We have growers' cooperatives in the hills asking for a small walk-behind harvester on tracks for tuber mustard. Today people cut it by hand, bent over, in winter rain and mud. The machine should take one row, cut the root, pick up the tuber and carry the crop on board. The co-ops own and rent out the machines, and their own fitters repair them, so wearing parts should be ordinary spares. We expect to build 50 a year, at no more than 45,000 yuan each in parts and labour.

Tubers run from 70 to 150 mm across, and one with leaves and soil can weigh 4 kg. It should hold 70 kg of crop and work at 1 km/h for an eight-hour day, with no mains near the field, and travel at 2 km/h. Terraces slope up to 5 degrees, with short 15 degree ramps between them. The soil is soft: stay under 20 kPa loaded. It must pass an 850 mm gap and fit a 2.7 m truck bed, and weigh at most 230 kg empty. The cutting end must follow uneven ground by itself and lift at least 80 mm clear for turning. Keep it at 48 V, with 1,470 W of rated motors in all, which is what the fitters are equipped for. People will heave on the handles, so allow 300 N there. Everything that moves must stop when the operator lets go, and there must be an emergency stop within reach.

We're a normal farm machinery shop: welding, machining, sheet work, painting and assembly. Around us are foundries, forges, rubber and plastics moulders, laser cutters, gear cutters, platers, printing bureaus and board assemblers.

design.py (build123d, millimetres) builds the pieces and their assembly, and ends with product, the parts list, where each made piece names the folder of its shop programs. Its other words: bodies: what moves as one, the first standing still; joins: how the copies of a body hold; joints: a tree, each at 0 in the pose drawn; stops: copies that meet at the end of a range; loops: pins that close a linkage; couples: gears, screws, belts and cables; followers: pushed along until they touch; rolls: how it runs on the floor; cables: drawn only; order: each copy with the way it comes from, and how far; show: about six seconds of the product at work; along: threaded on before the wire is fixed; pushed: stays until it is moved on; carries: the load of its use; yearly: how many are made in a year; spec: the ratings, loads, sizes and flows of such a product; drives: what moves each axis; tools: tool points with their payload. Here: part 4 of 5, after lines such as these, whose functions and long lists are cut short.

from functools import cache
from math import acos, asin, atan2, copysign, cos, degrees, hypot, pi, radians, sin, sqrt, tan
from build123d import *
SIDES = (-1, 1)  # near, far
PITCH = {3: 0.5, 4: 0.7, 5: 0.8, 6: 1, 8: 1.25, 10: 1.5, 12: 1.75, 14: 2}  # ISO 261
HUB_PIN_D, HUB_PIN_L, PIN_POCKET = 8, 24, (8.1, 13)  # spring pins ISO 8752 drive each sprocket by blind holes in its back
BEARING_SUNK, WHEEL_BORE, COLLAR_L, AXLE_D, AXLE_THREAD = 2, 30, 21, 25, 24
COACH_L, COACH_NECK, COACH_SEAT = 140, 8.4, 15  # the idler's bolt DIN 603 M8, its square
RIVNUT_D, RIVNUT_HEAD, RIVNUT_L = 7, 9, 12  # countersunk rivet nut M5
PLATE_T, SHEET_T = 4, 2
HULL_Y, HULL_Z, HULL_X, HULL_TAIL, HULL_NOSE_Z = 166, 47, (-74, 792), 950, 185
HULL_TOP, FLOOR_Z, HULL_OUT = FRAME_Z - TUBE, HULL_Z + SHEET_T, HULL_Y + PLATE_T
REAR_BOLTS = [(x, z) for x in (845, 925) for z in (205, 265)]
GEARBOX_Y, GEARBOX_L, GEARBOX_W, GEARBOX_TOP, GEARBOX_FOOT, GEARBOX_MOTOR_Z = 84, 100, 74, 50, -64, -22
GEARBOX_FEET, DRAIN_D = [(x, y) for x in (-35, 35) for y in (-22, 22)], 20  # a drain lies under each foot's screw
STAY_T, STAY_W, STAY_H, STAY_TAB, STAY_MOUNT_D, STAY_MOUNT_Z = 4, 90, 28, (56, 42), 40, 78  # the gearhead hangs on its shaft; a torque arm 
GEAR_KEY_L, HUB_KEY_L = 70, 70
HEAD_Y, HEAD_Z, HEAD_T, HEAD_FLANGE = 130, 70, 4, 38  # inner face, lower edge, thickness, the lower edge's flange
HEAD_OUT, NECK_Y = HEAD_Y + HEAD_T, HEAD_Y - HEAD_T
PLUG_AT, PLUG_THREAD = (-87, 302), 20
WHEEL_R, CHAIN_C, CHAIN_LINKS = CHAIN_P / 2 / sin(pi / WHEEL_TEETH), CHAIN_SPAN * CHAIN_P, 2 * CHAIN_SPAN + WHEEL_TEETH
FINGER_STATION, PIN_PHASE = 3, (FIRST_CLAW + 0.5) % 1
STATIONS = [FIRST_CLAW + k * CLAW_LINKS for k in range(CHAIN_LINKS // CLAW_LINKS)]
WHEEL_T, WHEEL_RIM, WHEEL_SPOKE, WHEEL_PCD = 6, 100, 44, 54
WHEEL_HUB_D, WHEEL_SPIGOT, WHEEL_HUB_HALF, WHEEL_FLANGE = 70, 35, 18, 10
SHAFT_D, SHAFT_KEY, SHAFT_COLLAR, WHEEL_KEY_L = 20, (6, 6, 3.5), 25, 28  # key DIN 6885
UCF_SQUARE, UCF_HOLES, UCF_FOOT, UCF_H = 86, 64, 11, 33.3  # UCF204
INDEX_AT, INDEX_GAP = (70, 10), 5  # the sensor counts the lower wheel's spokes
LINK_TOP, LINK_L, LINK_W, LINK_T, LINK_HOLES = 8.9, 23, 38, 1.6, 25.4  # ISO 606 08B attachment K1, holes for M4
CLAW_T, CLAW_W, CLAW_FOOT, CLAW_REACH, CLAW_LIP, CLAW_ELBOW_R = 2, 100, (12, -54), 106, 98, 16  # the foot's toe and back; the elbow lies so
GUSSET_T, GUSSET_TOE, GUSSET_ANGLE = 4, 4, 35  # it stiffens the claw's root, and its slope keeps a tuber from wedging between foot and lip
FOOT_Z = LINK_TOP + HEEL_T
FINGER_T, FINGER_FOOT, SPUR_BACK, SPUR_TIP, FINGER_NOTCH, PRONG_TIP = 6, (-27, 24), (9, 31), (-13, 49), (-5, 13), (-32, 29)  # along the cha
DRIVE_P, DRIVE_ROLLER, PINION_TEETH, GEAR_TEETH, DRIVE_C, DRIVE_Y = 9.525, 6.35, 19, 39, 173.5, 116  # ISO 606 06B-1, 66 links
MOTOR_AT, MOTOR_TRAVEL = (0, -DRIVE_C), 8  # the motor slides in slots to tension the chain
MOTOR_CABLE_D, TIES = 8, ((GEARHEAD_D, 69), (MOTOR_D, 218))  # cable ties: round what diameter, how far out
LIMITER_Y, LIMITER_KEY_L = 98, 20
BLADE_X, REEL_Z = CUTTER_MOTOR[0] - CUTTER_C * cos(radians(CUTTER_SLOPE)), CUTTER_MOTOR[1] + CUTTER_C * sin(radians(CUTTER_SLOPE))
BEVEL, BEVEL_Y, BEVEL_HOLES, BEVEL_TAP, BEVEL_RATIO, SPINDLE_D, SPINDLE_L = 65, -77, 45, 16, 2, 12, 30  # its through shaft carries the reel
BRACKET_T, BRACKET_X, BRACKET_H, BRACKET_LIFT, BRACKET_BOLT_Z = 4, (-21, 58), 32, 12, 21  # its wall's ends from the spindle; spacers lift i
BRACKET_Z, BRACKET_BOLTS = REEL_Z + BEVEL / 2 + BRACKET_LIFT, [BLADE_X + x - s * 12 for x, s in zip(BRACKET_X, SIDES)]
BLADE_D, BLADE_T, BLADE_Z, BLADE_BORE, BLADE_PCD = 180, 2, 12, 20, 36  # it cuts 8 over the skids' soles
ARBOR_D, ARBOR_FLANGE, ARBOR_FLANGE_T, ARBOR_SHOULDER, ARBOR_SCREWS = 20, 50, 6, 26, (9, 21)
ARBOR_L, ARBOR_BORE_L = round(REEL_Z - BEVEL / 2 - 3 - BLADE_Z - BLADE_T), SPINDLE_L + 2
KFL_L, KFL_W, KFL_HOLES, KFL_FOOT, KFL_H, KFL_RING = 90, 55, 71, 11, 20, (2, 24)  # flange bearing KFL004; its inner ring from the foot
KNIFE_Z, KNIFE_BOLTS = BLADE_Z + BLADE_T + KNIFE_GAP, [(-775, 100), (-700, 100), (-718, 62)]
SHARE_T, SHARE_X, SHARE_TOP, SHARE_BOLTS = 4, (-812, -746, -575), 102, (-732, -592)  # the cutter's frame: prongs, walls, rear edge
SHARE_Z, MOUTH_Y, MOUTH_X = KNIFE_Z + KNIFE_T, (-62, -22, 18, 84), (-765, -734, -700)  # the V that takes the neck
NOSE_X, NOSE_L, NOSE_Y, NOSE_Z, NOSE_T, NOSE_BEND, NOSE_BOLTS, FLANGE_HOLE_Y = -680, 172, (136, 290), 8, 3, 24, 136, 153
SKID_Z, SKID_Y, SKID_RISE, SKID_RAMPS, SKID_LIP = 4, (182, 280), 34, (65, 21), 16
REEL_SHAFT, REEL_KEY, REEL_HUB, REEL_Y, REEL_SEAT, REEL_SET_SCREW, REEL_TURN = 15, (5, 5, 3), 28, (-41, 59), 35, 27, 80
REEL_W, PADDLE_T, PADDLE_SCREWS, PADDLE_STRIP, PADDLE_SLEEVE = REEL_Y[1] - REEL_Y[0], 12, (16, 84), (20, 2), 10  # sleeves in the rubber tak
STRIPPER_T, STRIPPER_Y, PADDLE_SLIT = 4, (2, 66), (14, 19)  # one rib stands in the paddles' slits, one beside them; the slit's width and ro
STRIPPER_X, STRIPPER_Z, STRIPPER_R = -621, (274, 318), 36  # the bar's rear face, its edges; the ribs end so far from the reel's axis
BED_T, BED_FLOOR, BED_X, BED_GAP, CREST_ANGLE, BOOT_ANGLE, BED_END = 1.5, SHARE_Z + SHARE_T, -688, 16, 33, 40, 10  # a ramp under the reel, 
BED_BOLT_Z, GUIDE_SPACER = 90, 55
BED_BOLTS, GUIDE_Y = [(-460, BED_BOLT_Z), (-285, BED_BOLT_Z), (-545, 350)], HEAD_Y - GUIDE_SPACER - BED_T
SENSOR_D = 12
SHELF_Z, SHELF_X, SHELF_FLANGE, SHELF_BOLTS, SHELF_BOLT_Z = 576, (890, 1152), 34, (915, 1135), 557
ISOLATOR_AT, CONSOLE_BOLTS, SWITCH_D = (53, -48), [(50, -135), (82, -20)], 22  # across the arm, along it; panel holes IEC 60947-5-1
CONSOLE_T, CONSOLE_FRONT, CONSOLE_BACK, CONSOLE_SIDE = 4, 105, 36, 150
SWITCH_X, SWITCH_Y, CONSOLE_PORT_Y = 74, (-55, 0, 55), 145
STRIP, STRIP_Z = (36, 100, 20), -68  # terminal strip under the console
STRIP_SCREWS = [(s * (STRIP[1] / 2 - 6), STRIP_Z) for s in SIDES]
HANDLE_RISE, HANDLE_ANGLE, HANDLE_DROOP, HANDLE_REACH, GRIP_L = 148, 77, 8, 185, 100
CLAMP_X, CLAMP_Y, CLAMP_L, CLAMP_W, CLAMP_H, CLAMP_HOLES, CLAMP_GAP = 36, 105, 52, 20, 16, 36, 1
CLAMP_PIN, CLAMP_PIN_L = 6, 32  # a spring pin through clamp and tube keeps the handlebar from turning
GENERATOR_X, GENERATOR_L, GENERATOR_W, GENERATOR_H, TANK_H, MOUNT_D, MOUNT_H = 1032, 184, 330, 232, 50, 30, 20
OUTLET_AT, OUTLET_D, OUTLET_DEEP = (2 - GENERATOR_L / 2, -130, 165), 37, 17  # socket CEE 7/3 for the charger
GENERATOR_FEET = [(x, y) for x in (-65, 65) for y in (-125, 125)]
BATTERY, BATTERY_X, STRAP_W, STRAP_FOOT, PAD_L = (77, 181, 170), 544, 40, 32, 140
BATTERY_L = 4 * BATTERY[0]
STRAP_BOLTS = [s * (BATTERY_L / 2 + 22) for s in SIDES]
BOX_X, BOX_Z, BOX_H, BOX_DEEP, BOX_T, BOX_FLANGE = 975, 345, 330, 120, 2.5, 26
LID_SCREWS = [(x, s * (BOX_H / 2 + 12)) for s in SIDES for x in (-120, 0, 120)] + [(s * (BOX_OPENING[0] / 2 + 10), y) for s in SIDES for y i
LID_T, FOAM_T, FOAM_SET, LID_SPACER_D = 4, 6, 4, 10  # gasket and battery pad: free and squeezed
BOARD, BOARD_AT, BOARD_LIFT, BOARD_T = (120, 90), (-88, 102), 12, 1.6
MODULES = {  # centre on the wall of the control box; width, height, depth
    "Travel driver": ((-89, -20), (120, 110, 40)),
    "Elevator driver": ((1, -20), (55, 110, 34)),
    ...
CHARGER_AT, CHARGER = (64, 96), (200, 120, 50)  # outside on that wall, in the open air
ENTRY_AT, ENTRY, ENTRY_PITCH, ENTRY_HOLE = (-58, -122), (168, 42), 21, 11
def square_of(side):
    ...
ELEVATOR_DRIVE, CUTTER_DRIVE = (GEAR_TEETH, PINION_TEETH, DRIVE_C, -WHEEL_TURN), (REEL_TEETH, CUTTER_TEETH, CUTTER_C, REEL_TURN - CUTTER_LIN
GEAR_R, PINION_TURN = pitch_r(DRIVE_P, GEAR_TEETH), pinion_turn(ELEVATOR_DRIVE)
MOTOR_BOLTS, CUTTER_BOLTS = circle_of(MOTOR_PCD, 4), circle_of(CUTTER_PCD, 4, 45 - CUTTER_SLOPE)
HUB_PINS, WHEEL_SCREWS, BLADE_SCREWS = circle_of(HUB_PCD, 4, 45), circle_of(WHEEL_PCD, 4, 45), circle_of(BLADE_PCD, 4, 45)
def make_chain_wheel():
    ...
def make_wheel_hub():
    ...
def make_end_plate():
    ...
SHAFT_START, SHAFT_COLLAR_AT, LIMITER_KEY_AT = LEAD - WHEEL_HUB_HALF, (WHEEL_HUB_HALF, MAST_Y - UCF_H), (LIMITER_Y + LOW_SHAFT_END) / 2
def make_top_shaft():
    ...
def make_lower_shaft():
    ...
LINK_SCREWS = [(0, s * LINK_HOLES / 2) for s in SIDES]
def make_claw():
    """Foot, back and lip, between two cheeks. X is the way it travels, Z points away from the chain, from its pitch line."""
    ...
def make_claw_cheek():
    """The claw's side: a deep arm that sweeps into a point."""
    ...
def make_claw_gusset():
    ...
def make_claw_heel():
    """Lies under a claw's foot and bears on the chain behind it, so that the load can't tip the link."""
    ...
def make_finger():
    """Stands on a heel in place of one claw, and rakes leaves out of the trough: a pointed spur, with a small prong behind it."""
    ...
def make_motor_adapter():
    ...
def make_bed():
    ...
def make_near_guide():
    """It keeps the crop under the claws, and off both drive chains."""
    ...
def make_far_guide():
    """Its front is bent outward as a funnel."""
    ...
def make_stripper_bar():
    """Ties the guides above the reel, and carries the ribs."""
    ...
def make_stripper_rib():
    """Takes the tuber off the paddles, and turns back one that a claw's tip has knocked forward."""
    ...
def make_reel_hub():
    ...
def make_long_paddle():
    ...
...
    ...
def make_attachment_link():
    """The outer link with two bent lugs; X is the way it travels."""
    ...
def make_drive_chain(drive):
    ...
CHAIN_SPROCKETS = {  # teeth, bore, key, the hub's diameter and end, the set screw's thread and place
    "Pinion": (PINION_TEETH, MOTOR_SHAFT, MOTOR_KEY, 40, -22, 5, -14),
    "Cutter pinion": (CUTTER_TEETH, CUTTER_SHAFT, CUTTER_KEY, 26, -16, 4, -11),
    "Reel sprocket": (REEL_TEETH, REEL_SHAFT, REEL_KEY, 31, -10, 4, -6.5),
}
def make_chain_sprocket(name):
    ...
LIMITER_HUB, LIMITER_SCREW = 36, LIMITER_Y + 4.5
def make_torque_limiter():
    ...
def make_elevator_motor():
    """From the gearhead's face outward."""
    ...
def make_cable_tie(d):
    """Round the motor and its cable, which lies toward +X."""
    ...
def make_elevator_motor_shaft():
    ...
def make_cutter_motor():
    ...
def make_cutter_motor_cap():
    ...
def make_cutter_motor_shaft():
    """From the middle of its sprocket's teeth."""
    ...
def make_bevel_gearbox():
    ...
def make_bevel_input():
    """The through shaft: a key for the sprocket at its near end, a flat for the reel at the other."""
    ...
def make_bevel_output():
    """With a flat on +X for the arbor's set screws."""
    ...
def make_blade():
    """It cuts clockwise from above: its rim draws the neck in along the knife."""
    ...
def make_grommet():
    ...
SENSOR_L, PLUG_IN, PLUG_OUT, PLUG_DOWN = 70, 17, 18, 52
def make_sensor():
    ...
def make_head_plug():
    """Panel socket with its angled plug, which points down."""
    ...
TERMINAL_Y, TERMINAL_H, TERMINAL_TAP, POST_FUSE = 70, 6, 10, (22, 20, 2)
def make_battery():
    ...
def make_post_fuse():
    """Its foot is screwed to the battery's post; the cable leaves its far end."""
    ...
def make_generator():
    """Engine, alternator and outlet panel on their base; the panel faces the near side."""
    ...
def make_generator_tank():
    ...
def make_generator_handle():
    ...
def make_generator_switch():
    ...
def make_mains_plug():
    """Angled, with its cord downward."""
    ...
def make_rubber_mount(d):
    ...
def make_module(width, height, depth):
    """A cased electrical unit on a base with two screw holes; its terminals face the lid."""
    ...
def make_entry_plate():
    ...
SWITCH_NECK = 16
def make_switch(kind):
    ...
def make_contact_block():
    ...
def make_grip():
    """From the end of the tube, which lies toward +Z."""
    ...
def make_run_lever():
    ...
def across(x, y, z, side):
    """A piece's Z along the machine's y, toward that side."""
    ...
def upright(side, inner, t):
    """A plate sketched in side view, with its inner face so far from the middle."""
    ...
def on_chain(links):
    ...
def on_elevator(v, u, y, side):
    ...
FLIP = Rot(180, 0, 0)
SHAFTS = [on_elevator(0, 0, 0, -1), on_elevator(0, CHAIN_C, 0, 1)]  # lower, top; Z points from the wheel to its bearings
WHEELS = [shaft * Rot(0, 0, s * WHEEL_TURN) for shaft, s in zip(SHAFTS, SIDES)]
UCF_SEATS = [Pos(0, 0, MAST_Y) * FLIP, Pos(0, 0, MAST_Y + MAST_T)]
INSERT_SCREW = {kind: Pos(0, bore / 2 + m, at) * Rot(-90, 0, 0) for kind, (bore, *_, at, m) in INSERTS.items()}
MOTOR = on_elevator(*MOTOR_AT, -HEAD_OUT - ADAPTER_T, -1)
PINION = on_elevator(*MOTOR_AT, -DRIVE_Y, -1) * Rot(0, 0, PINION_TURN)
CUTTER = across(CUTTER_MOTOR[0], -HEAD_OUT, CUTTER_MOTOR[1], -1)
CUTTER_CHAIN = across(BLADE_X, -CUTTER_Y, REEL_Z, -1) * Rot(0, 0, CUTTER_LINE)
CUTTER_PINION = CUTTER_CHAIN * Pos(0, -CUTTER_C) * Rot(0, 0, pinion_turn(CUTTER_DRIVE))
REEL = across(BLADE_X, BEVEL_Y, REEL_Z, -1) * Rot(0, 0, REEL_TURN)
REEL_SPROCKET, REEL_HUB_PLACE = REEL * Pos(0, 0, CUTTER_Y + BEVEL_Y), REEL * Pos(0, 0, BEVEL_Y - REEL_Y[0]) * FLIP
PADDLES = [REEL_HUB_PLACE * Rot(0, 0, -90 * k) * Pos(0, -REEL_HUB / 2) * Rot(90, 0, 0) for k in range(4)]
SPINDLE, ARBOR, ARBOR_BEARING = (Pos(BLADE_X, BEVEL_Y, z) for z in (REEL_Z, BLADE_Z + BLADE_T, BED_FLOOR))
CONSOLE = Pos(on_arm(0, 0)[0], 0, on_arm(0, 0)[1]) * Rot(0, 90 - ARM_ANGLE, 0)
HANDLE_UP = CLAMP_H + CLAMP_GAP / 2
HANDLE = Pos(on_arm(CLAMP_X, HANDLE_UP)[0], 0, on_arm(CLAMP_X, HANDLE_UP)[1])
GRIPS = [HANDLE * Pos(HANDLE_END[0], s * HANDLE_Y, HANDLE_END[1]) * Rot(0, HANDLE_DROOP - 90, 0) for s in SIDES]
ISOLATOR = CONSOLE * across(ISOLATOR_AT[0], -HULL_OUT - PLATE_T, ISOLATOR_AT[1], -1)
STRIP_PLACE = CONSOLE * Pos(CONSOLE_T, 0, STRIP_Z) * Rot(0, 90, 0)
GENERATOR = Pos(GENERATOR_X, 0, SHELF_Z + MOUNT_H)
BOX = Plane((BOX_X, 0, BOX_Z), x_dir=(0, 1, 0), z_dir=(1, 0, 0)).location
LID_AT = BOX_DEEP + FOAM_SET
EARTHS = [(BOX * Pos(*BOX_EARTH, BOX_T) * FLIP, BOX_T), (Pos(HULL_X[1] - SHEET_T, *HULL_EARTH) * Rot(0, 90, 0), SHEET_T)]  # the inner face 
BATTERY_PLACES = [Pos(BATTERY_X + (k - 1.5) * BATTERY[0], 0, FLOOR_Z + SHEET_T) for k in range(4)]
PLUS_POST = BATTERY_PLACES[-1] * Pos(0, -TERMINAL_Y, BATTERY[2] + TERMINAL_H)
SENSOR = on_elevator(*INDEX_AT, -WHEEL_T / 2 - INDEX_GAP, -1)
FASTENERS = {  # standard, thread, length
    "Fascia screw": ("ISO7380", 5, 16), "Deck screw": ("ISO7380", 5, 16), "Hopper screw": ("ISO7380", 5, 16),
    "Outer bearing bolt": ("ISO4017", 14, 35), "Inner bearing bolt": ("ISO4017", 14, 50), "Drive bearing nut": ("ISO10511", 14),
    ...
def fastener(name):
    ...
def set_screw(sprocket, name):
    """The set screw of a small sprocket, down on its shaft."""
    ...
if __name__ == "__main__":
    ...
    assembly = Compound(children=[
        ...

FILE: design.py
        *[shaft * UCF_SEATS[0] * Pos(x, y, UCF_FOOT) * fastener("Wheel bearing bolt") for shaft in SHAFTS for x, y in square_of(UCF_HOLES)],  # Wheel bearing bolt
        *[shaft * UCF_SEATS[1] * Pos(x, y, UCF_FOOT) * fastener("Wheel bearing nut") for shaft in SHAFTS for x, y in square_of(UCF_HOLES)],  # Wheel bearing nut
        WHEELS[0] * make_lower_shaft(),  # Lower shaft-1
        WHEELS[1] * make_top_shaft(),  # Top shaft-1
        *[wheel * make_key(SHAFT_D, SHAFT_KEY, WHEEL_KEY_L) for wheel in WHEELS],  # Wheel key
        *[wheel * make_wheel_hub() for wheel in WHEELS],  # Wheel hub
        *[wheel * make_chain_wheel() for wheel in WHEELS],  # Chain wheel
        *[wheel * Pos(x, y, -WHEEL_T / 2) * FLIP * fastener("Wheel screw") for wheel in WHEELS for x, y in WHEEL_SCREWS],  # Wheel screw
        *[wheel * Pos(0, 0, -WHEEL_HUB_HALF) * FLIP * make_end_plate() for wheel in WHEELS],  # End plate
        *[wheel * Pos(0, 0, -WHEEL_HUB_HALF - PLATE_T) * FLIP * fastener("Wheel end screw") for wheel in WHEELS],  # Wheel end screw
        SHAFTS[0] * make_claw_chain(),  # Claw chain-1
        *[on_chain(s) * make_attachment_link() for s in STATIONS],  # Attachment link
        *[on_chain(s) * Pos(0, 0, LINK_TOP) * make_claw_heel() for s in STATIONS],  # Claw heel
        *[on_chain(s) * make_claw() for k, s in enumerate(STATIONS) if k != FINGER_STATION],  # Claw
        *[on_chain(s) * upright(side, CLAW_W / 2 - CLAW_T, CLAW_T) * make_claw_cheek() for k, s in enumerate(STATIONS) if k != FINGER_STATION for side in SIDES],  # Claw cheek
        *[on_chain(s) * across(0, GUSSET_T / 2, 0, -1) * make_claw_gusset() for k, s in enumerate(STATIONS) if k != FINGER_STATION],  # Claw gusset
        on_chain(STATIONS[FINGER_STATION]) * across(0, FINGER_T / 2, 0, -1) * make_finger(),  # Finger-1
        *[on_chain(s) * Pos(x, y, FOOT_Z + CLAW_T * (k != FINGER_STATION)) * fastener("Claw screw") for k, s in enumerate(STATIONS) for x, y in LINK_SCREWS],  # Claw screw
        *[on_chain(s) * Pos(x, y, LINK_TOP - LINK_T) * FLIP * fastener("Claw nut") for s in STATIONS for x, y in LINK_SCREWS],  # Claw nut
        SENSOR * make_sensor(),  # Index sensor-1
        *[on_elevator(*INDEX_AT, 0, -1) * seat * make_nut("ISO4035", SENSOR_D) for seat in UCF_SEATS],  # Sensor nut
        # Elevator drive
        on_elevator(*MOTOR_AT, -HEAD_OUT, -1) * make_motor_adapter(),  # Motor adapter-1
        MOTOR * make_elevator_motor(),  # Elevator motor-1
        MOTOR * Rot(0, 0, PINION_TURN) * make_elevator_motor_shaft(),  # Elevator motor shaft-1
        *[on_elevator(v, u - DRIVE_C, -HEAD_Y, 1) * make_ring(6.4, 12, 1.6) for v, u in MOTOR_BOLTS],  # Motor washer
        *[on_elevator(v, u - DRIVE_C, 1.6 - HEAD_Y, 1) * fastener("Motor screw") for v, u in MOTOR_BOLTS],  # Motor screw
        MOTOR * Pos(0, 0, TIES[0][1]) * make_cable_tie(TIES[0][0]),  # Gearhead tie-1
        MOTOR * Pos(0, 0, TIES[1][1]) * make_cable_tie(TIES[1][0]),  # Motor tie-1
        PINION * make_chain_sprocket("Pinion"),  # Pinion-1
        PINION * set_screw("Pinion", "Pinion set screw") * fastener("Pinion set screw"),  # Pinion set screw-1
        WHEELS[0] * Pos(0, 0, LIMITER_KEY_AT) * make_key(SHAFT_D, SHAFT_KEY, LIMITER_KEY_L),  # Limiter key-1
        WHEELS[0] * make_torque_limiter(),  # Torque limiter-1
        WHEELS[0] * Pos(0, SHAFT_D / 2 + 8, LIMITER_SCREW) * Rot(-90, 0, 0) * fastener("Limiter set screw"),  # Limiter set screw-1
        SHAFTS[0] * Pos(0, 0, DRIVE_Y) * make_drive_chain(ELEVATOR_DRIVE),  # Drive chain-1
        # Cutter
        CUTTER * make_cutter_motor(),  # Cutter motor-1
        CUTTER * make_cutter_motor_cap(),  # Cutter motor cap-1
        CUTTER_PINION * make_cutter_motor_shaft(),  # Cutter motor shaft-1
        *[CUTTER * Pos(x, y, -HEAD_T) * FLIP * fastener("Cutter motor screw") for x, y in CUTTER_BOLTS],  # Cutter motor screw
        CUTTER_PINION * make_chain_sprocket("Cutter pinion"),  # Cutter pinion-1
        REEL_SPROCKET * make_chain_sprocket("Reel sprocket"),  # Reel sprocket-1
        *[place * set_screw(name, "Cutter set screw") * fastener("Cutter set screw") for place, name in ((CUTTER_PINION, "Cutter pinion"), (REEL_SPROCKET, "Reel sprocket"))],  # Cutter set screw
        CUTTER_CHAIN * make_drive_chain(CUTTER_DRIVE),  # Cutter chain-1
        Pos(BLADE_X, BEVEL_Y, BRACKET_Z) * make_cutter_bracket(),  # Cutter bracket-1
        *[across(x, -HEAD_OUT, BRACKET_Z + BRACKET_BOLT_Z, -1) * fastener("Bracket screw") for x in BRACKET_BOLTS],  # Bracket screw
        *[across(x, BRACKET_T - HEAD_Y, BRACKET_Z + BRACKET_BOLT_Z, 1) * make_ring(6.4, 12, 1.6) for x in BRACKET_BOLTS],  # Bracket washer
        *[across(x, BRACKET_T - HEAD_Y + 1.6, BRACKET_Z + BRACKET_BOLT_Z, 1) * fastener("Bracket nut") for x in BRACKET_BOLTS],  # Bracket nut
        SPINDLE * make_bevel_gearbox(),  # Bevel gearbox-1
        REEL * make_bevel_input(),  # Bevel input-1
        SPINDLE * make_bevel_output(),  # Bevel output-1
        *[SPINDLE * Pos(x, y, BEVEL / 2) * make_ring(6.4, 15, BRACKET_LIFT) for x, y in square_of(BEVEL_HOLES)],  # Bevel spacer
        *[SPINDLE * Pos(x, y, BEVEL / 2 + BRACKET_LIFT + BRACKET_T) * fastener("Bevel screw") for x, y in square_of(BEVEL_HOLES)],  # Bevel screw
        Pos(0, 0, SHARE_Z) * make_cutter_frame(),  # Cutter frame-1
        *[across(x, s * (HEAD_Y - SHARE_T), BED_BOLT_Z, -s) * make_clinch_nut() for s in SIDES for x in SHARE_BOLTS],  # Clinch nut
        *[across(x, s * HEAD_OUT, BED_BOLT_Z, s) * fastener("Frame screw") for s in SIDES for x in SHARE_BOLTS],  # Frame screw
        ARBOR_BEARING * make_arbor_housing(),  # Arbor bearing-1
        ARBOR_BEARING * make_bearing_insert("K004"),  # Arbor bearing insert-1
        ARBOR_BEARING * INSERT_SCREW["K004"] * fastener("Insert set screw"),  # Insert set screw-1
        *[Pos(x, y, SHARE_Z) * FLIP * fastener("Arbor bearing screw") for x, y in ARBOR_BOLTS],  # Arbor bearing screw
        *[Pos(x, y, BED_FLOOR + KFL_FOOT) * fastener("Arbor bearing nut") for x, y in ARBOR_BOLTS],  # Arbor bearing nut
        ARBOR * make_blade_arbor(),  # Blade arbor-1
        ARBOR * Pos(0, 0, ARBOR_GROOVE) * make_circlip(),  # Arbor circlip-1
        *[ARBOR * Pos(SPINDLE_D / 2 - 1 + FASTENERS["Arbor set screw"][2], 0, ARBOR_L - z) * Rot(0, 90, 0) * fastener("Arbor set screw") for z in ARBOR_SCREWS],  # Arbor set screw
        Pos(BLADE_X, BEVEL_Y, BLADE_Z) * make_blade(),  # Blade-1
        *[ARBOR * Pos(x, y, -BLADE_T) * FLIP * fastener("Blade screw") for x, y in BLADE_SCREWS],  # Blade screw
        Pos(0, 0, KNIFE_Z) * make_knife(),  # Knife-1
        *[Pos(x, y, KNIFE_Z) * FLIP * fastener("Knife screw") for x, y in KNIFE_BOLTS],  # Knife screw
        *[Pos(x, y, BED_FLOOR) * fastener("Knife nut") for x, y in KNIFE_BOLTS],  # Knife nut
        # Feed reel, trough and skids
        REEL_HUB_PLACE * make_reel_hub(),  # Reel hub-1
        REEL_HUB_PLACE * Pos(REEL_SHAFT / 2 - 1 + FASTENERS["Reel set screw"][2], 0, REEL_SET_SCREW) * Rot(0, 90, 0) * fastener("Reel set screw"),  # Reel set screw-1
        *[place * make_long_paddle() for place in PADDLES[::2]],  # Long paddle
        *[place * make_short_paddle() for place in PADDLES[1::2]],  # Short paddle
        *[place * Pos(0, y) * make_ring(5.3, PADDLE_SLEEVE, PADDLE_T) for place in PADDLES for y in PADDLE_SCREWS],  # Paddle sleeve
        *[place * Pos(0, 0, PADDLE_T) * make_paddle_strip() for place in PADDLES],  # Paddle strip
        *[place * Pos(0, y, PADDLE_T + PADDLE_STRIP[1]) * fastener("Paddle screw") for place in PADDLES for y in PADDLE_SCREWS],  # Paddle screw
        Pos(0, 0, 0) * make_bed(),  # Bed-1
        upright(-1, GUIDE_Y, BED_T) * make_near_guide(),  # Near guide-1
        upright(1, GUIDE_Y, BED_T) * make_far_guide(),  # Far guide-1
        Pos(STRIPPER_X - STRIPPER_T, 0, STRIPPER_Z[0]) * Plane.YZ.location * make_stripper_bar(),  # Stripper bar-1
        *[across(0, y + STRIPPER_T / 2, 0, -1) * make_stripper_rib() for y in STRIPPER_Y],  # Stripper rib
        *[across(x, s * GUIDE_Y, z, s) * make_stud(6, 12) for s in SIDES for x, z in BED_BOLTS],  # Guide stud
        *[across(x, s * (GUIDE_Y + BED_T), z, s) * make_hex_spacer() for s in SIDES for x, z in BED_BOLTS],  # Guide spacer
        *[across(x, s * HEAD_OUT, z, s) * fastener("Bed screw") for s in SIDES for x, z in BED_BOLTS],  # Bed screw
        *[Pos(NOSE_X, s * FLANGE_HOLE_Y, HEAD_Z) * Rot(0, 0, 90 - 90 * s) * make_nose_block() for s in SIDES],  # Nose block
        *[Pos(NOSE_X, s * sum(SKID_Y) / 2, SKID_Z) * make_skid() for s in SIDES],  # Skid
        *[Pos(NOSE_X + a * NOSE_BOLTS / 2, s * FLANGE_HOLE_Y, HEAD_Z + HEAD_T) * fastener("Nose screw") for s in SIDES for a in SIDES],  # Nose screw
        *[Pos(NOSE_X + a * NOSE_BOLTS / 2, s * FLANGE_HOLE_Y, HEAD_Z - NOSE_T) * FLIP * fastener("Nose nut") for s in SIDES for a in SIDES],  # Nose nut
        across(PLUG_AT[0], -HEAD_Y, PLUG_AT[1], -1) * make_head_plug(),  # Head plug-1
        across(PLUG_AT[0], -NECK_Y, PLUG_AT[1], 1) * make_nut("ISO4035", PLUG_THREAD),  # Gland nut-1
        # Rear
        *[upright(s, HULL_OUT, PLATE_T) * make_rear_plate() for s in SIDES],  # Rear plate
        *[across(x, s * (HULL_OUT + PLATE_T), z, s) * fastener("Rear bolt") for s in SIDES for x, z in REAR_BOLTS],  # Rear bolt
        *[across(x, s * HULL_Y, z, -s) * fastener("Rear nut") for s in SIDES for x, z in REAR_BOLTS],  # Rear nut
        Pos(GENERATOR_X, 0, SHELF_Z) * make_shelf(),  # Shelf-1
        *[across(x, s * (HULL_OUT + PLATE_T), SHELF_BOLT_Z, s) * fastener("Shelf screw") for s in SIDES for x in SHELF_BOLTS],  # Shelf screw
        *[across(x, s * (HULL_OUT - SHEET_T), SHELF_BOLT_Z, -s) * fastener("Shelf nut") for s in SIDES for x in SHELF_BOLTS],  # Shelf nut
        GENERATOR * make_generator(),  # Generator-1
        GENERATOR * make_generator_tank(),  # Generator tank-1
        GENERATOR * make_generator_handle(),  # Generator handle-1
        GENERATOR * make_generator_switch(),  # Generator switch-1
        GENERATOR * Pos(*OUTLET_AT) * make_mains_plug(),  # Mains plug-1
        *[GENERATOR * Pos(x, y, -MOUNT_H) * make_rubber_mount(MOUNT_D) for x, y in GENERATOR_FEET],  # Rubber mount
        *[GENERATOR * Pos(x, y, -MOUNT_H - SHEET_T) * FLIP * fastener("Mount nut") for x, y in GENERATOR_FEET],  # Mount nut
        CONSOLE * make_console(),  # Console-1
        *[CONSOLE * across(x, s * (HULL_OUT + PLATE_T), z, s) * fastener("Console screw") for s in SIDES for x, z in CONSOLE_BOLTS],  # Console screw
        *[CONSOLE * across(x, s * (HULL_OUT - CONSOLE_T), z, -s) * fastener("Console nut") for s in SIDES for x, z in CONSOLE_BOLTS],  # Console nut
        *[CONSOLE * Pos(SWITCH_X, s * CONSOLE_PORT_Y) * make_grommet() for s in SIDES],  # Grommet
        *[CONSOLE * Pos(CLAMP_X, s * CLAMP_Y, HANDLE_UP) * Rot(turn, 0, 0) * make_handle_clamp() for turn in (180, 0) for s in SIDES],  # Handle clamp
        *[CONSOLE * Pos(x, y, 2 * HANDLE_UP) * fastener("Clamp screw") for x, y in CLAMP_BOLTS],  # Clamp screw
        *[CONSOLE * Pos(x, y, -CONSOLE_T) * FLIP * fastener("Clamp nut") for x, y in CLAMP_BOLTS],  # Clamp nut
        *[CONSOLE * Pos(CLAMP_X, s * CLAMP_Y, HANDLE_UP - CLAMP_PIN_L / 2) * make_ring(3.6, CLAMP_PIN + 0.04, CLAMP_PIN_L) for s in SIDES],  # Clamp pin
        HANDLE * make_handlebar(),  # Handlebar-1
        *[place * make_grip() for place in GRIPS],  # Twist grip
        GRIPS[1] * Pos(0, 0, GRIP_L + 4) * Rot(0, 0, 180) * make_run_lever(),  # Run lever-1
        CONSOLE * Pos(SWITCH_X, SWITCH_Y[1]) * make_switch("stop"),  # Stop button-1
        *[CONSOLE * Pos(SWITCH_X, y) * make_switch("selector") for y in SWITCH_Y[::2]],  # Selector
        *[CONSOLE * Pos(SWITCH_X, y, -CONSOLE_T) * FLIP * make_contact_block() for y in SWITCH_Y],  # Contact block
        STRIP_PLACE * make_module(*STRIP),  # Terminal strip-1
        *[CONSOLE * Pos(0, y, z) * Rot(0, -90, 0) * fastener("Strip screw") for y, z in STRIP_SCREWS],  # Strip screw
        *[CONSOLE * Pos(CONSOLE_T + 2, y, z) * Rot(0, 90, 0) * fastener("Strip nut") for y, z in STRIP_SCREWS],  # Strip nut
        ISOLATOR * Rot(0, 0, 45) * make_switch("isolator"),  # Isolator knob-1
        ISOLATOR * Pos(0, 0, -PLATE_T - CONSOLE_T) * FLIP * make_contact_block(),  # Isolator-1
        # Electrics
        Pos(BATTERY_X, 0, FLOOR_Z) * make_battery_tray(),  # Battery tray-1
        *[place * make_battery() for place in BATTERY_PLACES],  # Battery
        Pos(BATTERY_X, 0, FLOOR_Z + SHEET_T) * make_battery_strap(),  # Battery strap-1
        *[Pos(BATTERY_X + s * BATTERY_L / 4, 0, FLOOR_Z + SHEET_T + BATTERY[2] + FOAM_SET) * FLIP * make_battery_pad() for s in SIDES],  # Battery pad
        *[Pos(BATTERY_X + s * (BATTERY_L / 2 + FOAM_SET), 0, FLOOR_Z + BATTERY[2] / 2) * Rot(0, -90 * s, 0) * make_battery_pad() for s in SIDES],  # Battery pad
        PLUS_POST * make_post_fuse(),  # Post fuse-1
        PLUS_POST * Pos(0, 0, POST_FUSE[2]) * fastener("Post screw"),  # Post screw-1
        *[Pos(BATTERY_X + x, 0, HULL_Z) * FLIP * fastener("Strap screw") for x in STRAP_BOLTS],  # Strap screw
        *[Pos(BATTERY_X + x, 0, FLOOR_Z + 2 * SHEET_T) * fastener("Strap nut") for x in STRAP_BOLTS],  # Strap nut
        BOX * make_control_box(),  # Control box-1
        *[BOX * Plane.YZ.offset(s * (HULL_OUT - BOX_T / 2) - BOX_T / 2).location * make_box_side() for s in SIDES],  # Box side
        BOX * Pos(0, 0, BOX_MOUTH) * make_box_rim(),  # Box rim-1
        *[across(x, s * (HULL_OUT - BOX_T), z, -s) * make_blind_nut() for s in SIDES for x, z in BOX_SIDE_SCREWS],  # Blind nut
        *[BOX * Pos(x, y, BOX_MOUTH) * FLIP * make_blind_nut() for x, y in LID_SCREWS],  # Blind nut
        *[across(x, s * (HULL_OUT + PLATE_T), z, s) * fastener("Box screw") for s in SIDES for x, z in BOX_SIDE_SCREWS],  # Box screw
        BOX * Pos(*MODULES["Travel driver"][0], BOX_T) * make_module(*MODULES["Travel driver"][1]),  # Travel driver-1
        BOX * Pos(*MODULES["Elevator driver"][0], BOX_T) * make_module(*MODULES["Elevator driver"][1]),  # Elevator driver-1
        BOX * Pos(*MODULES["Cutter driver"][0], BOX_T) * make_module(*MODULES["Cutter driver"][1]),  # Cutter driver-1
        BOX * Pos(*MODULES["Contactor"][0], BOX_T) * make_module(*MODULES["Contactor"][1]),  # Contactor-1
        BOX * Pos(*MODULES["Converter"][0], BOX_T) * make_module(*MODULES["Converter"][1]),  # Converter-1
        BOX * Pos(*MODULES["Fuse"][0], BOX_T) * make_module(*MODULES["Fuse"][1]),  # Fuse-1
        BOX * Pos(*MODULES["Minus bar"][0], BOX_T) * make_module(*MODULES["Minus bar"][1]),  # Minus bar-1
        BOX * Pos(*MODULES["Precharge resistor"][0], BOX_T) * make_module(*MODULES["Precharge resistor"][1]),  # Precharge resistor-1
        BOX * Pos(*MODULES["Fuse block"][0], BOX_T) * make_module(*MODULES["Fuse block"][1]),  # Fuse block-1
        *[BOX * Pos(x, y) * make_stud(4, 10) for x, y in MODULE_STUDS],  # Module stud
        *[BOX * Pos(x, y, BOX_T + 2) * fastener("Module nut") for x, y in MODULE_STUDS],  # Module nut
        BOX * Pos(*CHARGER_AT) * FLIP * make_module(*CHARGER),  # Charger-1
        *[BOX * Pos(x, y, BOX_T) * FLIP * make_stud(4, 10) for x, y in CHARGER_STUDS],  # Charger stud
        *[BOX * Pos(x, y, -2) * FLIP * fastener("Charger nut") for x, y in CHARGER_STUDS],  # Charger nut
        BOX * Pos(*ENTRY_AT) * FLIP * make_entry_plate(),  # Entry plate-1
        *[BOX * Pos(x, y, BOX_T) * FLIP * make_stud(4, 15) for x, y in ENTRY_STUDS],  # Entry stud
        *[BOX * Pos(x, y, -6) * FLIP * fastener("Entry nut") for x, y in ENTRY_STUDS],  # Entry nut
        *[wall * FLIP * fastener("Earth screw") for wall, _ in EARTHS],  # Earth screw
        *[wall * Pos(0, 0, t) * make_ring(5.3, 10, 1.8) for wall, t in EARTHS],  # Earth washer
        *[wall * Pos(0, 0, t + 1.8) * fastener("Earth nut") for wall, t in EARTHS],  # Earth nut
        *[BOX * Pos(x, y) * make_ring(3, STANDOFF_HOLE, BOARD_LIFT) for x, y in STANDOFFS],  # Standoff
        BOX * Pos(*BOARD_AT, BOARD_LIFT) * make_control_board(),  # Control board-1
        *[BOX * Pos(x, y, BOARD_LIFT + BOARD_T) * fastener("Board screw") for x, y in STANDOFFS],  # Board screw
        BOX * Pos(0, 0, LID_AT - FOAM_T) * make_lid_gasket(),  # Lid gasket-1
        *[BOX * Pos(x, y, BOX_DEEP) * make_ring(6.4, LID_SPACER_D, FOAM_SET) for x, y in LID_SCREWS],  # Lid spacer
        BOX * Pos(0, 0, LID_AT) * make_box_lid(),  # Box lid-1
        *[BOX * Pos(x, y, LID_AT + LID_T) * fastener("Lid screw") for x, y in LID_SCREWS],  # Lid screw
    ])


# The product


def n(piece, *numbers):
    """Names of copies."""
    return [f"{piece}-{k}" for k in numbers]


def lot(piece, size, which=0):
    """The first, second, ... lot of so many copies."""
    return n(piece, *range(which * size + 1, (which + 1) * size + 1))


def thread(male, d, start, end, pitch=None):
    return {"male": male, "d": d, "pitch": pitch or PITCH[d], "from": list(start), "to": list(end)}


def made(name, material, finish, **more):
    return {name: {"folder": name.lower().replace(" ", "_"), "material": material, "finish": finish, **more}}


def bought(name, finish, material, grams, **more):
    return {"bought": name, "finish": finish, "material": material, "grams": grams, **more}


def put(copies, way, travel):
    return {"put": copies, "from": list(way), "travel": travel}


def lead_in(copies, *moves):
    """A way of several moves, each a direction and a length, from the place outward."""
    return {"put": copies, "path": [[round(c * length, 2) for c in direction] for direction, length in moves]}

def group(name, steps, way, travel):
    return [{"group": name, "steps": steps}, put(["@" + name], way, travel)]


def point(place, x=0, y=0, z=0):
    return [round(c, 3) for c in (place * Pos(x, y, z)).position]


def way(place, x=0, y=0, z=1):
    return [round(c, 5) for c in (place * Pos(x, y, z)).position - place.position]


UP, DOWN, FRONT, BACK, NEAR, FAR = (0, 0, 1), (0, 0, -1), (-1, 0, 0), (1, 0, 0), (0, -1, 0), (0, 1, 0)
STEEL, STAINLESS, ALUMINIUM, ALUMINIUM_SHEET, ACETAL = "mild steel S235", "stainless steel 304", "aluminium 6061-T6", "aluminium 5052-H32", "acetal (POM)"
TURNING_STEEL, SHAFT_STEEL = "free-cutting steel 11SMnPb30", "steel C45"
BLACK, WHITE, CREAM = "black paint", "white paint", "#e9ecdc plastic"
TRAVEL_MOTOR = "brushless motor 48 V 350 W 3000 rpm with Hall sensors and spring-applied brake, hypoid gearhead 50:1, hollow shaft 25"
ELEVATOR_MOTOR = "brushless motor 48 V 500 W 3000 rpm with Hall sensors and spring-applied brake 1 N m 10 W, planetary gearhead 15:1"
CUTTER_GEARMOTOR = "brushless motor 48 V 200 W 6000 rpm with Hall sensors, planetary gearhead 30:1"
BEVEL_BOX = f"sealed right-angle bevel gearbox {BEVEL_RATIO}:1, size 65, slow through shaft 15, fast shaft 12"
ACTUATOR = "self-locking linear actuator 48 V 70 W 3000 N, stroke 50, with its own driver (soft start, current limit), limit switches and potentiometer"
CLAW_CHAIN = f"roller chain ISO 606 08B-1, {CHAIN_LINKS} links, with seven K1 attachment links"
GENERATOR_SET = "portable two-stroke petrol generator 230 V 650 W at most, 550 W continuous, with breaker, engine stop and a lead for a second stop contact"
ISOLATOR_SWITCH = "battery isolator switch 48 V 63 A, IP65, with terminal boots"
SENSOR_THREAD = [thread(True, SENSOR_D, (0, 0, 0), (0, 0, SENSOR_L - 8), 1)]
SWITCH_THREAD, BLOCK_THREAD = [thread(True, SWITCH_D, (0, 0, 0), (0, 0, -SWITCH_NECK), 1.5)], [thread(False, SWITCH_D, (0, 0, 0), (0, 0, SWITCH_NECK + 1), 1.5)]


def insert_thread(kind):
    bore, ring, *_, at, m = INSERTS[kind]
    return [thread(False, m, (0, ring / 2, at), (0, bore / 2, at))]


def sprocket(name, grams):
    teeth, bore, _, hub, _, m, at = CHAIN_SPROCKETS[name]
    return {name: bought(f"sprocket 06B-1, {teeth} teeth, bore {bore} with keyway", "steel", "steel", grams, threads=[thread(False, m, (0, hub / 2, at), (0, bore / 2, at))])}


MOUNT_THREADS = [thread(True, 8, (0, 0, 0), (0, 0, -15)), thread(True, 8, (0, 0, MOUNT_H), (0, 0, MOUNT_H + 14))]

PIECES = {
    **made("Floor pan", STEEL, BLACK), **made("Bulkhead", STEEL, BLACK), **made("Floor rib", STEEL, BLACK), **made("Hull side", STEEL, BLACK), **made("Track beam", STEEL, BLACK), **made("Tension lug", STEEL, BLACK),
    **made("Cross tube", STEEL, BLACK), **made("Rail", STEEL, BLACK), **made("Post", STEEL, BLACK), **made("Post gusset", STEEL, BLACK), **made("Deck", ALUMINIUM_SHEET, BLACK), **made("Fascia", STAINLESS, "stainless steel"),
    **made("Hopper trough", STAINLESS, "stainless steel"), **made("Hopper front", STAINLESS, "stainless steel"), **made("Hopper rear", STAINLESS, "stainless steel"),
    **made("Drive shaft", SHAFT_STEEL, "blackened steel"), **made("Sprocket hub", ALUMINIUM, "aluminium"), **made("Track sprocket", ACETAL, CREAM), **made("Hub cap", TURNING_STEEL, "blackened steel"),
    **made("Torque arm", ALUMINIUM_SHEET, "aluminium"), **made("Drive cover", ALUMINIUM_SHEET, BLACK), **made("Idler axle", SHAFT_STEEL, "zinc steel"),
    **made("Stub axle", SHAFT_STEEL, "zinc steel", threads=[thread(True, 12, (0, 0, -AXLE_THREAD), (0, 0, -4))]), **made("Road wheel", ACETAL, CREAM), **made("Idler", ACETAL, "black plastic"),
    **made("Bearing spacer", TURNING_STEEL, "zinc steel"), **made("Axle collar", TURNING_STEEL, "zinc steel"), **made("Guard spacer", TURNING_STEEL, "blackened steel"),
    **made("Track guard", STEEL, BLACK), **made("Idler slide", STEEL, BLACK), **made("Pivot bush", "phosphor bronze", "bronze"),
    **made("Near head plate", ALUMINIUM_SHEET, "aluminium"), **made("Far head plate", ALUMINIUM_SHEET, "aluminium"), **made("Neck plate", ALUMINIUM_SHEET, "aluminium"),
    **made("Lift bar", "stainless steel 303", "stainless steel"), **made("Pivot bar", "stainless steel 303", "stainless steel"), **made("Mast bar", ALUMINIUM, "aluminium"),
    **made("Jack bar", ALUMINIUM, "aluminium"), **made("Spacer tube", ALUMINIUM, "aluminium"), **made("Mast", ALUMINIUM, "aluminium"), **made("Bridge", ALUMINIUM, BLACK),
    **made("Lower shaft", SHAFT_STEEL, "blackened steel"), **made("Top shaft", SHAFT_STEEL, "blackened steel"), **made("Wheel hub", SHAFT_STEEL, "blackened steel"), **made("Chain wheel", SHAFT_STEEL, BLACK),
    **made("End plate", STEEL, "zinc steel"), **made("Claw", STAINLESS, "stainless steel"), **made("Claw cheek", STAINLESS, "stainless steel"), **made("Claw gusset", STAINLESS, "stainless steel"),
    **made("Claw heel", STAINLESS, "stainless steel"), **made("Finger", STAINLESS, "stainless steel"), **made("Motor adapter", ALUMINIUM, "aluminium"),
    **made("Cutter bracket", STAINLESS, "stainless steel"), **made("Blade arbor", "stainless steel 303", "stainless steel"), **made("Bed", STAINLESS, "stainless steel"),
    **made("Near guide", STAINLESS, "stainless steel"), **made("Far guide", STAINLESS, "stainless steel"), **made("Knife", "stainless steel 420", "stainless steel"), **made("Nose block", STEEL, BLACK),
    **made("Skid", STEEL, BLACK), **made("Cutter frame", STEEL, BLACK), **made("Reel hub", "stainless steel 303", "stainless steel"), **made("Paddle strip", STAINLESS, "stainless steel"),
    **made("Stripper bar", STAINLESS, "stainless steel"), **made("Stripper rib", STAINLESS, "stainless steel"),
    **made("Long paddle", "rubber EPDM", "black rubber"), **made("Short paddle", "rubber EPDM", "black rubber"), **made("Box side", ALUMINIUM_SHEET, "aluminium"), **made("Box rim", ALUMINIUM_SHEET, "aluminium"),
    **made("Rear plate", ALUMINIUM_SHEET, WHITE), **made("Shelf", STEEL, BLACK), **made("Console", ALUMINIUM_SHEET, BLACK), **made("Handle clamp", ALUMINIUM, "aluminium"), **made("Handlebar", STAINLESS, "stainless steel"),
    **made("Battery tray", ALUMINIUM_SHEET, BLACK), **made("Battery strap", STEEL, BLACK), **made("Control box", ALUMINIUM_SHEET, "aluminium"), **made("Box lid", ALUMINIUM_SHEET, "aluminium"),
    **made("Head liner", "rubber EPDM", "black rubber"), **made("Neck liner", "rubber EPDM", "black rubber"), **made("Lid gasket", "foam", "black rubber"), **made("Battery pad", "foam", "black rubber"), **made("Control board", "FR4", "green plastic"),
    **{name: {"bought": f"{standard} M{m}" + "".join(f"x{v}" for v in length), "finish": "zinc steel"} for name, (standard, m, *length) in FASTENERS.items()},
    "Axle washer": {"bought": "ISO7089 M12"}, "Slide washer": {"bought": "ISO7089 M8"}, "Mast washer": {"bought": "ISO7089 M8"},
    "Pivot washer": {"bought": "ISO7089 M10"}, "Motor washer": {"bought": "ISO7089 M6"}, "Bracket washer": {"bought": "ISO7089 M6"},
    "Sensor nut": {"bought": "ISO4035 M12x1"}, "Gland nut": {"bought": f"ISO4035 M{PLUG_THREAD}x1.5"}, "Cover nut": {"bought": "CLINCH M6"}, "Guide stud": {"bought": "STUD M6x12"},
    "Clinch nut": {"bought": "CLINCH M6"}, "Standoff": {"bought": f"STANDOFF M3x{BOARD_LIFT}"}, "Clevis clip": {"bought": "DIN6799 8"},
    "Module stud": {"bought": "STUD M4x10"}, "Charger stud": {"bought": "STUD M4x10"}, "Entry stud": {"bought": "STUD M4x15"},
    "Earth washer": bought("serrated earthing washer DIN 6798 A M5", "zinc steel", "steel", 1), "Lid spacer": bought("spacer ring M6, 10 x 4", "aluminium", "aluminium", 1),
    "Paddle sleeve": bought(f"spacer ring M5, {PADDLE_SLEEVE} x {PADDLE_T}", "stainless steel", "stainless steel", 5),
    "Bevel spacer": bought(f"spacer ring M6, 15 x {BRACKET_LIFT}", "stainless steel", "stainless steel", 14),
    "Inner ring": {"bought": "BEARING 6202-2RS"}, "Outer ring": {"bought": "BEARING 6202-2RS"},
    "Blind nut": bought("self-clinching blind nut M6", "stainless steel", "stainless steel", 4, threads=[thread(False, 6, (0, 0, -0.9), (0, 0, BLIND_NUT_DEEP))]),
    "Idler bolt": bought(f"coach bolt DIN 603 M8 x {COACH_L}, 8.8", "zinc steel", "steel", 60, threads=[thread(True, 8, (0, 0, 28 - COACH_L), (0, 0, -COACH_L))]),
    "Arbor circlip": bought("circlip DIN 471 20", "blackened steel", "spring steel", 1),
    "Hub washer": bought("washer ISO 7089 M24", "zinc steel", "steel", 32),
    "Gearhead key": bought(f"parallel key DIN 6885 A 8 x 7 x {GEAR_KEY_L}", "steel", "steel", 34), "Hub key": bought(f"parallel key DIN 6885 A 8 x 7 x {HUB_KEY_L}", "steel", "steel", 30),
    "Wheel key": bought(f"parallel key DIN 6885 A 6 x 6 x {WHEEL_KEY_L}", "steel", "steel", 8), "Limiter key": bought(f"parallel key DIN 6885 A 6 x 6 x {LIMITER_KEY_L}", "steel", "steel", 5),
    "Pivot screw": bought("shoulder screw ISO 7379 12 x 20, M10", "blackened steel", "steel", 42, threads=[thread(True, 10, (0, 0, 0), (0, 0, -16))]),
    "Rivet nut": bought("countersunk knurled rivet nut M5", "zinc steel", "steel", 2, threads=[thread(False, 5, (0, 0, 0), (0, 0, -RIVNUT_L))]),
    "Sprocket pin": bought(f"spring pin ISO 8752 {HUB_PIN_D} x {HUB_PIN_L}", "stainless steel", "stainless steel", 6),
    "Clevis pin": bought("grooved clevis pin 10 x 28", "zinc steel", "steel", 21),
    "Guide spacer": bought(f"hexagon spacer M6 x {GUIDE_SPACER}, tapped through", "stainless steel", "stainless steel", 27, threads=[thread(False, 6, (0, 0, 0), (0, 0, GUIDE_SPACER))]),
    "Clamp pin": bought("spring pin ISO 8752 6 x 32", "stainless steel", "stainless steel", 4),
    "Tube plug": bought("ribbed tube end plug 40 x 40", "black plastic", "LDPE", 9),
    "Drive bearing": bought("sealed flange bearing unit UCFL205", "dark grey paint", "cast iron", 480),
    "Drive bearing insert": bought("sealed flange bearing unit UCFL205", "steel", "steel", 160, threads=insert_thread("UC205")),
    "Wheel bearing": bought("sealed flange bearing unit UCF204", "dark grey paint", "cast iron", 470),
    "Wheel bearing insert": bought("sealed flange bearing unit UCF204", "steel", "steel", 130, threads=insert_thread("UC204")),
    "Arbor bearing": bought("sealed flange bearing unit KFL004, stainless", "stainless steel", "stainless steel", 150),
    "Arbor bearing insert": bought("sealed flange bearing unit KFL004, stainless", "stainless steel", "stainless steel", 70, threads=insert_thread("K004")),
    "Track": bought("rubber track 120 x 26.5 x 76 on steel cords, with two rows of guide horns", "black rubber", "rubber", 4600),
    "Travel motor": bought(TRAVEL_MOTOR, "dark grey paint", "aluminium", 5600, threads=[thread(False, 8, (x, y, GEARBOX_FOOT), (x, y, GEARBOX_FOOT + 18)) for x, y in GEARBOX_FEET]),
    "Travel output": bought(TRAVEL_MOTOR, "steel", "steel", 500),
    "Elevator motor": bought(ELEVATOR_MOTOR, BLACK, "aluminium", 4800, threads=[thread(False, 6, (x, y, 0), (x, y, 16)) for x, y in MOTOR_BOLTS]),
    "Elevator motor shaft": bought(ELEVATOR_MOTOR, "steel", "steel", 150),
    **sprocket("Pinion", 240), **sprocket("Cutter pinion", 85), **sprocket("Reel sprocket", 220),
    "Torque limiter": bought("friction torque limiter, set to 25 N m, with sprocket 06B-1, 39 teeth, bore 20", "blackened steel", "steel", 680, threads=[thread(False, 6, (0, LIMITER_HUB / 2, LIMITER_SCREW), (0, SHAFT_D / 2, LIMITER_SCREW))]),
    "Drive chain": bought("roller chain ISO 606 06B-1, 66 links", "blackened steel", "steel", 260), "Cutter chain": bought("roller chain ISO 606 06B-1, 58 links", "blackened steel", "steel", 230),
    "Claw chain": bought(CLAW_CHAIN, "zinc steel", "steel", 1345), "Attachment link": bought(CLAW_CHAIN, "zinc steel", "steel", 20),
    "Cutter motor": bought(CUTTER_GEARMOTOR, "steel", "steel", 900, threads=[thread(False, 4, (x, y, 0), (x, y, 10)) for x, y in CUTTER_BOLTS]),
    "Cutter motor cap": bought(CUTTER_GEARMOTOR, "black plastic", "PA6-GF30", 30), "Cutter motor shaft": bought(CUTTER_GEARMOTOR, "steel", "steel", 45),
    "Bevel gearbox": bought(BEVEL_BOX, "aluminium", "aluminium", 1050, threads=[thread(False, 6, (x, y, BEVEL / 2), (x, y, BEVEL / 2 - BEVEL_TAP)) for x, y in square_of(BEVEL_HOLES)]),
    "Bevel input": bought(BEVEL_BOX, "steel", "steel", 170), "Bevel output": bought(BEVEL_BOX, "steel", "steel", 65),
    "Blade": bought(f"circular saw blade {BLADE_D} x 2 x 20, 40 carbide teeth, 4 pin holes", "steel", "steel", 360),
    "Actuator": bought(ACTUATOR, "aluminium", "aluminium", 1500), "Actuator rod": bought(ACTUATOR, "stainless steel", "stainless steel", 350),
    "Head trim": bought("clip-on edge trim for 4 mm sheet, 1050 long", "black rubber", "rubber EPDM", 110), "Neck trim": bought("clip-on edge trim for 4 mm sheet, 95 long", "black rubber", "rubber EPDM", 10),
    "Opening trim": bought("clip-on edge trim for 4 mm sheet, 435 long", "black rubber", "rubber EPDM", 50), "Port trim": bought("grommet strip for 2 mm sheet, 350 long", "black rubber", "rubber EPDM", 12),
    "Grommet": bought("grommet 16 x 11", "black rubber", "rubber EPDM", 2),
    "Index sensor": bought("inductive sensor M12, 10 to 30 V 10 mA, NPN, range 8 on all metals", "nickel", "brass", 30, threads=SENSOR_THREAD),
    "Head plug": bought("keyed hybrid socket M23 on an M20 thread, with angled plug: 3 x 25 A and 7 signal pins", "#1b2050 plastic", "PA6", 110, threads=[thread(True, PLUG_THREAD, (0, 0, 0), (0, 0, -PLUG_IN), 1.5)]),
    "Generator": bought(GENERATOR_SET, "#15181c paint", "steel", 14500, threads=[thread(False, 8, (x, y, 0), (x, y, 17)) for x, y in GENERATOR_FEET]),
    "Generator tank": bought(GENERATOR_SET, "#f0ea28 paint", "steel", 1400), "Generator handle": bought(GENERATOR_SET, "black plastic", "PP", 70), "Generator switch": bought(GENERATOR_SET, "#a02838 plastic", "PA6", 8),
    "Mains plug": bought("angled earthed plug CEE 7/7, 16 A, IP44", "black plastic", "PVC", 50),
    "Rubber mount": bought(f"anti-vibration mount {MOUNT_D} x {MOUNT_H}, studs M8", "black rubber", "rubber NR", 45, threads=MOUNT_THREADS),
    "Arm mount": bought(f"anti-vibration mount {STAY_MOUNT_D} x {MOUNT_H}, studs M8", "black rubber", "rubber NR", 75, threads=MOUNT_THREADS),
    "Battery": bought("sealed lead-acid battery 6-DZM-20, 12 V 20 Ah", "dark grey plastic", "ABS", 6000,
                      threads=[thread(False, 5, (0, s * TERMINAL_Y, BATTERY[2] + TERMINAL_H), (0, s * TERMINAL_Y, BATTERY[2] + TERMINAL_H - TERMINAL_TAP)) for s in SIDES]),
    "Post fuse": bought("battery post fuse 70 V 75 A in its insulated holder", "red plastic", "PA6-GF30 V0", 40),
    "Travel driver": bought("dual brushless motor driver 48 V 2 x 20 A with enable input and brake outputs, serial", BLACK, "aluminium", 480),
    "Elevator driver": bought("brushless motor driver 48 V 25 A with enable input, tacho and brake outputs", BLACK, "aluminium", 190),
    "Cutter driver": bought("brushless motor driver 48 V 10 A with enable input and tacho output", BLACK, "aluminium", 190),
    "Contactor": bought("contactor 48 V 100 A with mirror contact, coil 12 V 4 W", "grey plastic", "PA6-GF30 V0", 260),
    "Charger": bought("potted lead-acid charger and supply IP67 with moulded-in leads, 230 V to 48 V 8 A, limited to 450 W out and 515 W in, with power factor correction, "
                      "4 A with its select input open and 8 A with 12 V on it, three stages, temperature compensated, with thermal cut-out and fuse", "aluminium", "aluminium", 1800),
    "Fuse block": bought("covered fuse block 80 V, six ways with feed links: 15, 3, 2, 25, 10 and 5 A", "black plastic", "PA6-GF30 V0", 150),
    "Minus bar": bought("covered bus bar 60 V 100 A, eight screws", "black plastic", "PA6-GF30 V0", 70), "Precharge resistor": bought("aluminium-clad resistor 47 ohm 60 W", "aluminium", "aluminium", 80),
    "Converter": bought("DC-DC converter 48 V to 12 V 60 W with fuse", "aluminium", "aluminium", 140), "Fuse": bought("MIDI fuse 70 V 50 A in its holder", "black plastic", "PA6-GF30 V0", 50),
    "Terminal strip": bought("covered screw terminal block, 12 ways, 60 V 6 A", "grey plastic", "PA6 V0", 50),
    "Gearhead tie": bought("cable tie 4.8 x 370", "white plastic", "PA6", 2, flexible=True), "Motor tie": bought("cable tie 4.8 x 330", "white plastic", "PA6", 2, flexible=True),
    "Entry plate": bought("cable entry plate with seals and strain relief, 16 ways, two of them twin", "grey plastic", "PA6", 70),
    "Stop button": bought("latching emergency stop button, 22 mm", "red plastic", "PA6", 30, threads=SWITCH_THREAD),
    "Selector": bought("selector switch head, three positions, 22 mm", "black plastic", "PA6", 20, threads=SWITCH_THREAD),
    "Contact block": bought("switch contact block with collar, 2 poles, 24 V 6 A, 60 V 2 A, and a third that closes, for 400 V", "grey plastic", "PA6", 35, threads=BLOCK_THREAD),
    "Isolator knob": bought(ISOLATOR_SWITCH, "chrome", "zinc", 60, threads=SWITCH_THREAD), "Isolator": bought(ISOLATOR_SWITCH, "black plastic", "PA6-GF30 V0", 90, threads=BLOCK_THREAD),
    "Twist grip": bought("clamp-on twist grip for 22 mm tube, Hall sensor 5 V, forward and reverse", "black plastic", "PA6", 110),
    "Run lever": bought("clamp-on hold-to-run lever for 22 mm tube, with switch 24 V 2 A", "black plastic", "PA6-GF30", 80),
}

TRACKS = ("near", "far")
ROLLERS = [(f"{side} {name}", 4 * k + i, copy) for k, side in enumerate(TRACKS)
           for i, (name, copy) in enumerate([(f"road wheel {j + 1}", f"Road wheel-{3 * k + j + 1}") for j in range(3)] + [("idler", f"Idler-{k + 1}")])]
CLAWS = lot("Claw", len(STATIONS) - 1)
PADDLE_COPIES = [f"{size} paddle-{k}" for k in (1, 2) for size in ("Long", "Short")]


def wheel_body(k, shaft):
    return [shaft, *n("Wheel key", k + 1), *n("Wheel hub", k + 1), *n("Chain wheel", k + 1), *lot("Wheel screw", 4, k), *n("End plate", k + 1), *n("Wheel end screw", k + 1),
            *lot("Wheel bearing insert", 2, k), *lot("Wheel set screw", 2, k)]


HEAD_COUNTS = {
    "Near head plate": 1, "Far head plate": 1, "Neck plate": 2, "Lap screw": 10, "Lap nut": 10, "Lift bar": 1, "Pivot bar": 1, "Pivot screw": 2, "Pivot washer": 2, "Mast bar": 5, "Jack bar": 1, "Bar screw": 8,
    "Jack screw": 1, "Jack nut": 1, "Mast": 1, "Mast washer": 6, "Mast screw": 2, "Bridge": 1, "Spacer tube": 8, "Bridge screw": 4, "Mast bolt": 4, "Head liner": 2, "Neck liner": 2, "Head trim": 2, "Neck trim": 2, "Opening trim": 2,
    "Wheel bearing": 4, "Wheel bearing bolt": 8, "Wheel bearing nut": 8, "Claw chain": 1, "Attachment link": 7, "Claw heel": 7, "Claw": 6, "Claw cheek": 12, "Claw gusset": 6, "Finger": 1, "Claw screw": 14, "Claw nut": 14,
    "Gearhead tie": 1, "Motor tie": 1, "Index sensor": 1, "Sensor nut": 2, "Motor adapter": 1, "Elevator motor": 1, "Motor washer": 4, "Motor screw": 4,
    "Drive chain": 1, "Cutter motor": 1, "Cutter motor cap": 1, "Cutter motor screw": 4, "Cutter chain": 1, "Cutter bracket": 1, "Bracket screw": 2, "Bracket washer": 2, "Bracket nut": 2, "Bevel gearbox": 1, "Bevel spacer": 4, "Bevel screw": 4,
    "Cutter frame": 1, "Clinch nut": 4, "Frame screw": 4, "Arbor bearing": 1, "Arbor bearing screw": 2, "Arbor bearing nut": 2, "Knife": 1, "Knife screw": 3, "Knife nut": 3,
    "Bed": 1, "Bed screw": 6, "Guide spacer": 6, "Guide stud": 6, "Near guide": 1, "Far guide": 1, "Stripper bar": 1, "Stripper rib": 2,
    "Nose block": 2, "Skid": 2, "Nose screw": 4, "Nose nut": 4, "Head plug": 1, "Gland nut": 1,
}
BODIES = {
    "chassis": [],
    **{f"{side} sprocket": [*(f"{piece}-{k + 1}" for piece in ("Drive shaft", "Travel output", "Gearhead key", "Hub key", "Hub washer", "Sprocket hub", "Hub cap", "Drive end screw")),
                            *lot("Track sprocket", 2, k), *lot("Sprocket pin", 8, k), *lot("Drive bearing insert", 2, k), *lot("Drive set screw", 2, k)] for k, side in enumerate(TRACKS)},
    **{name: [copy, *lot("Outer ring", 2, k)] for name, k, copy in ROLLERS},
    "head": [copy for piece, count in HEAD_COUNTS.items() for copy in lot(piece, count)],
    "actuator": ["Actuator-1", "Clevis pin-1", "Clevis clip-1"], "actuator rod": ["Actuator rod-1"],
    "pinion": ["Elevator motor shaft-1", "Pinion-1", "Pinion set screw-1"],
    "lower wheel": wheel_body(0, "Lower shaft-1") + ["Limiter key-1", "Torque limiter-1", "Limiter set screw-1"],
    "top wheel": wheel_body(1, "Top shaft-1"),
    "cutter pinion": ["Cutter motor shaft-1", "Cutter pinion-1", "Cutter set screw-1"],
    "reel": ["Bevel input-1", "Reel sprocket-1", "Cutter set screw-2", "Reel hub-1", "Reel set screw-1", *PADDLE_COPIES, *lot("Paddle sleeve", 8), *lot("Paddle strip", 4), *lot("Paddle screw", 8)],
    "blade": ["Bevel output-1", "Blade arbor-1", "Blade-1", *lot("Arbor set screw", 2), *lot("Blade screw", 4), "Arbor bearing insert-1", "Insert set screw-1", "Arbor circlip-1"],
}
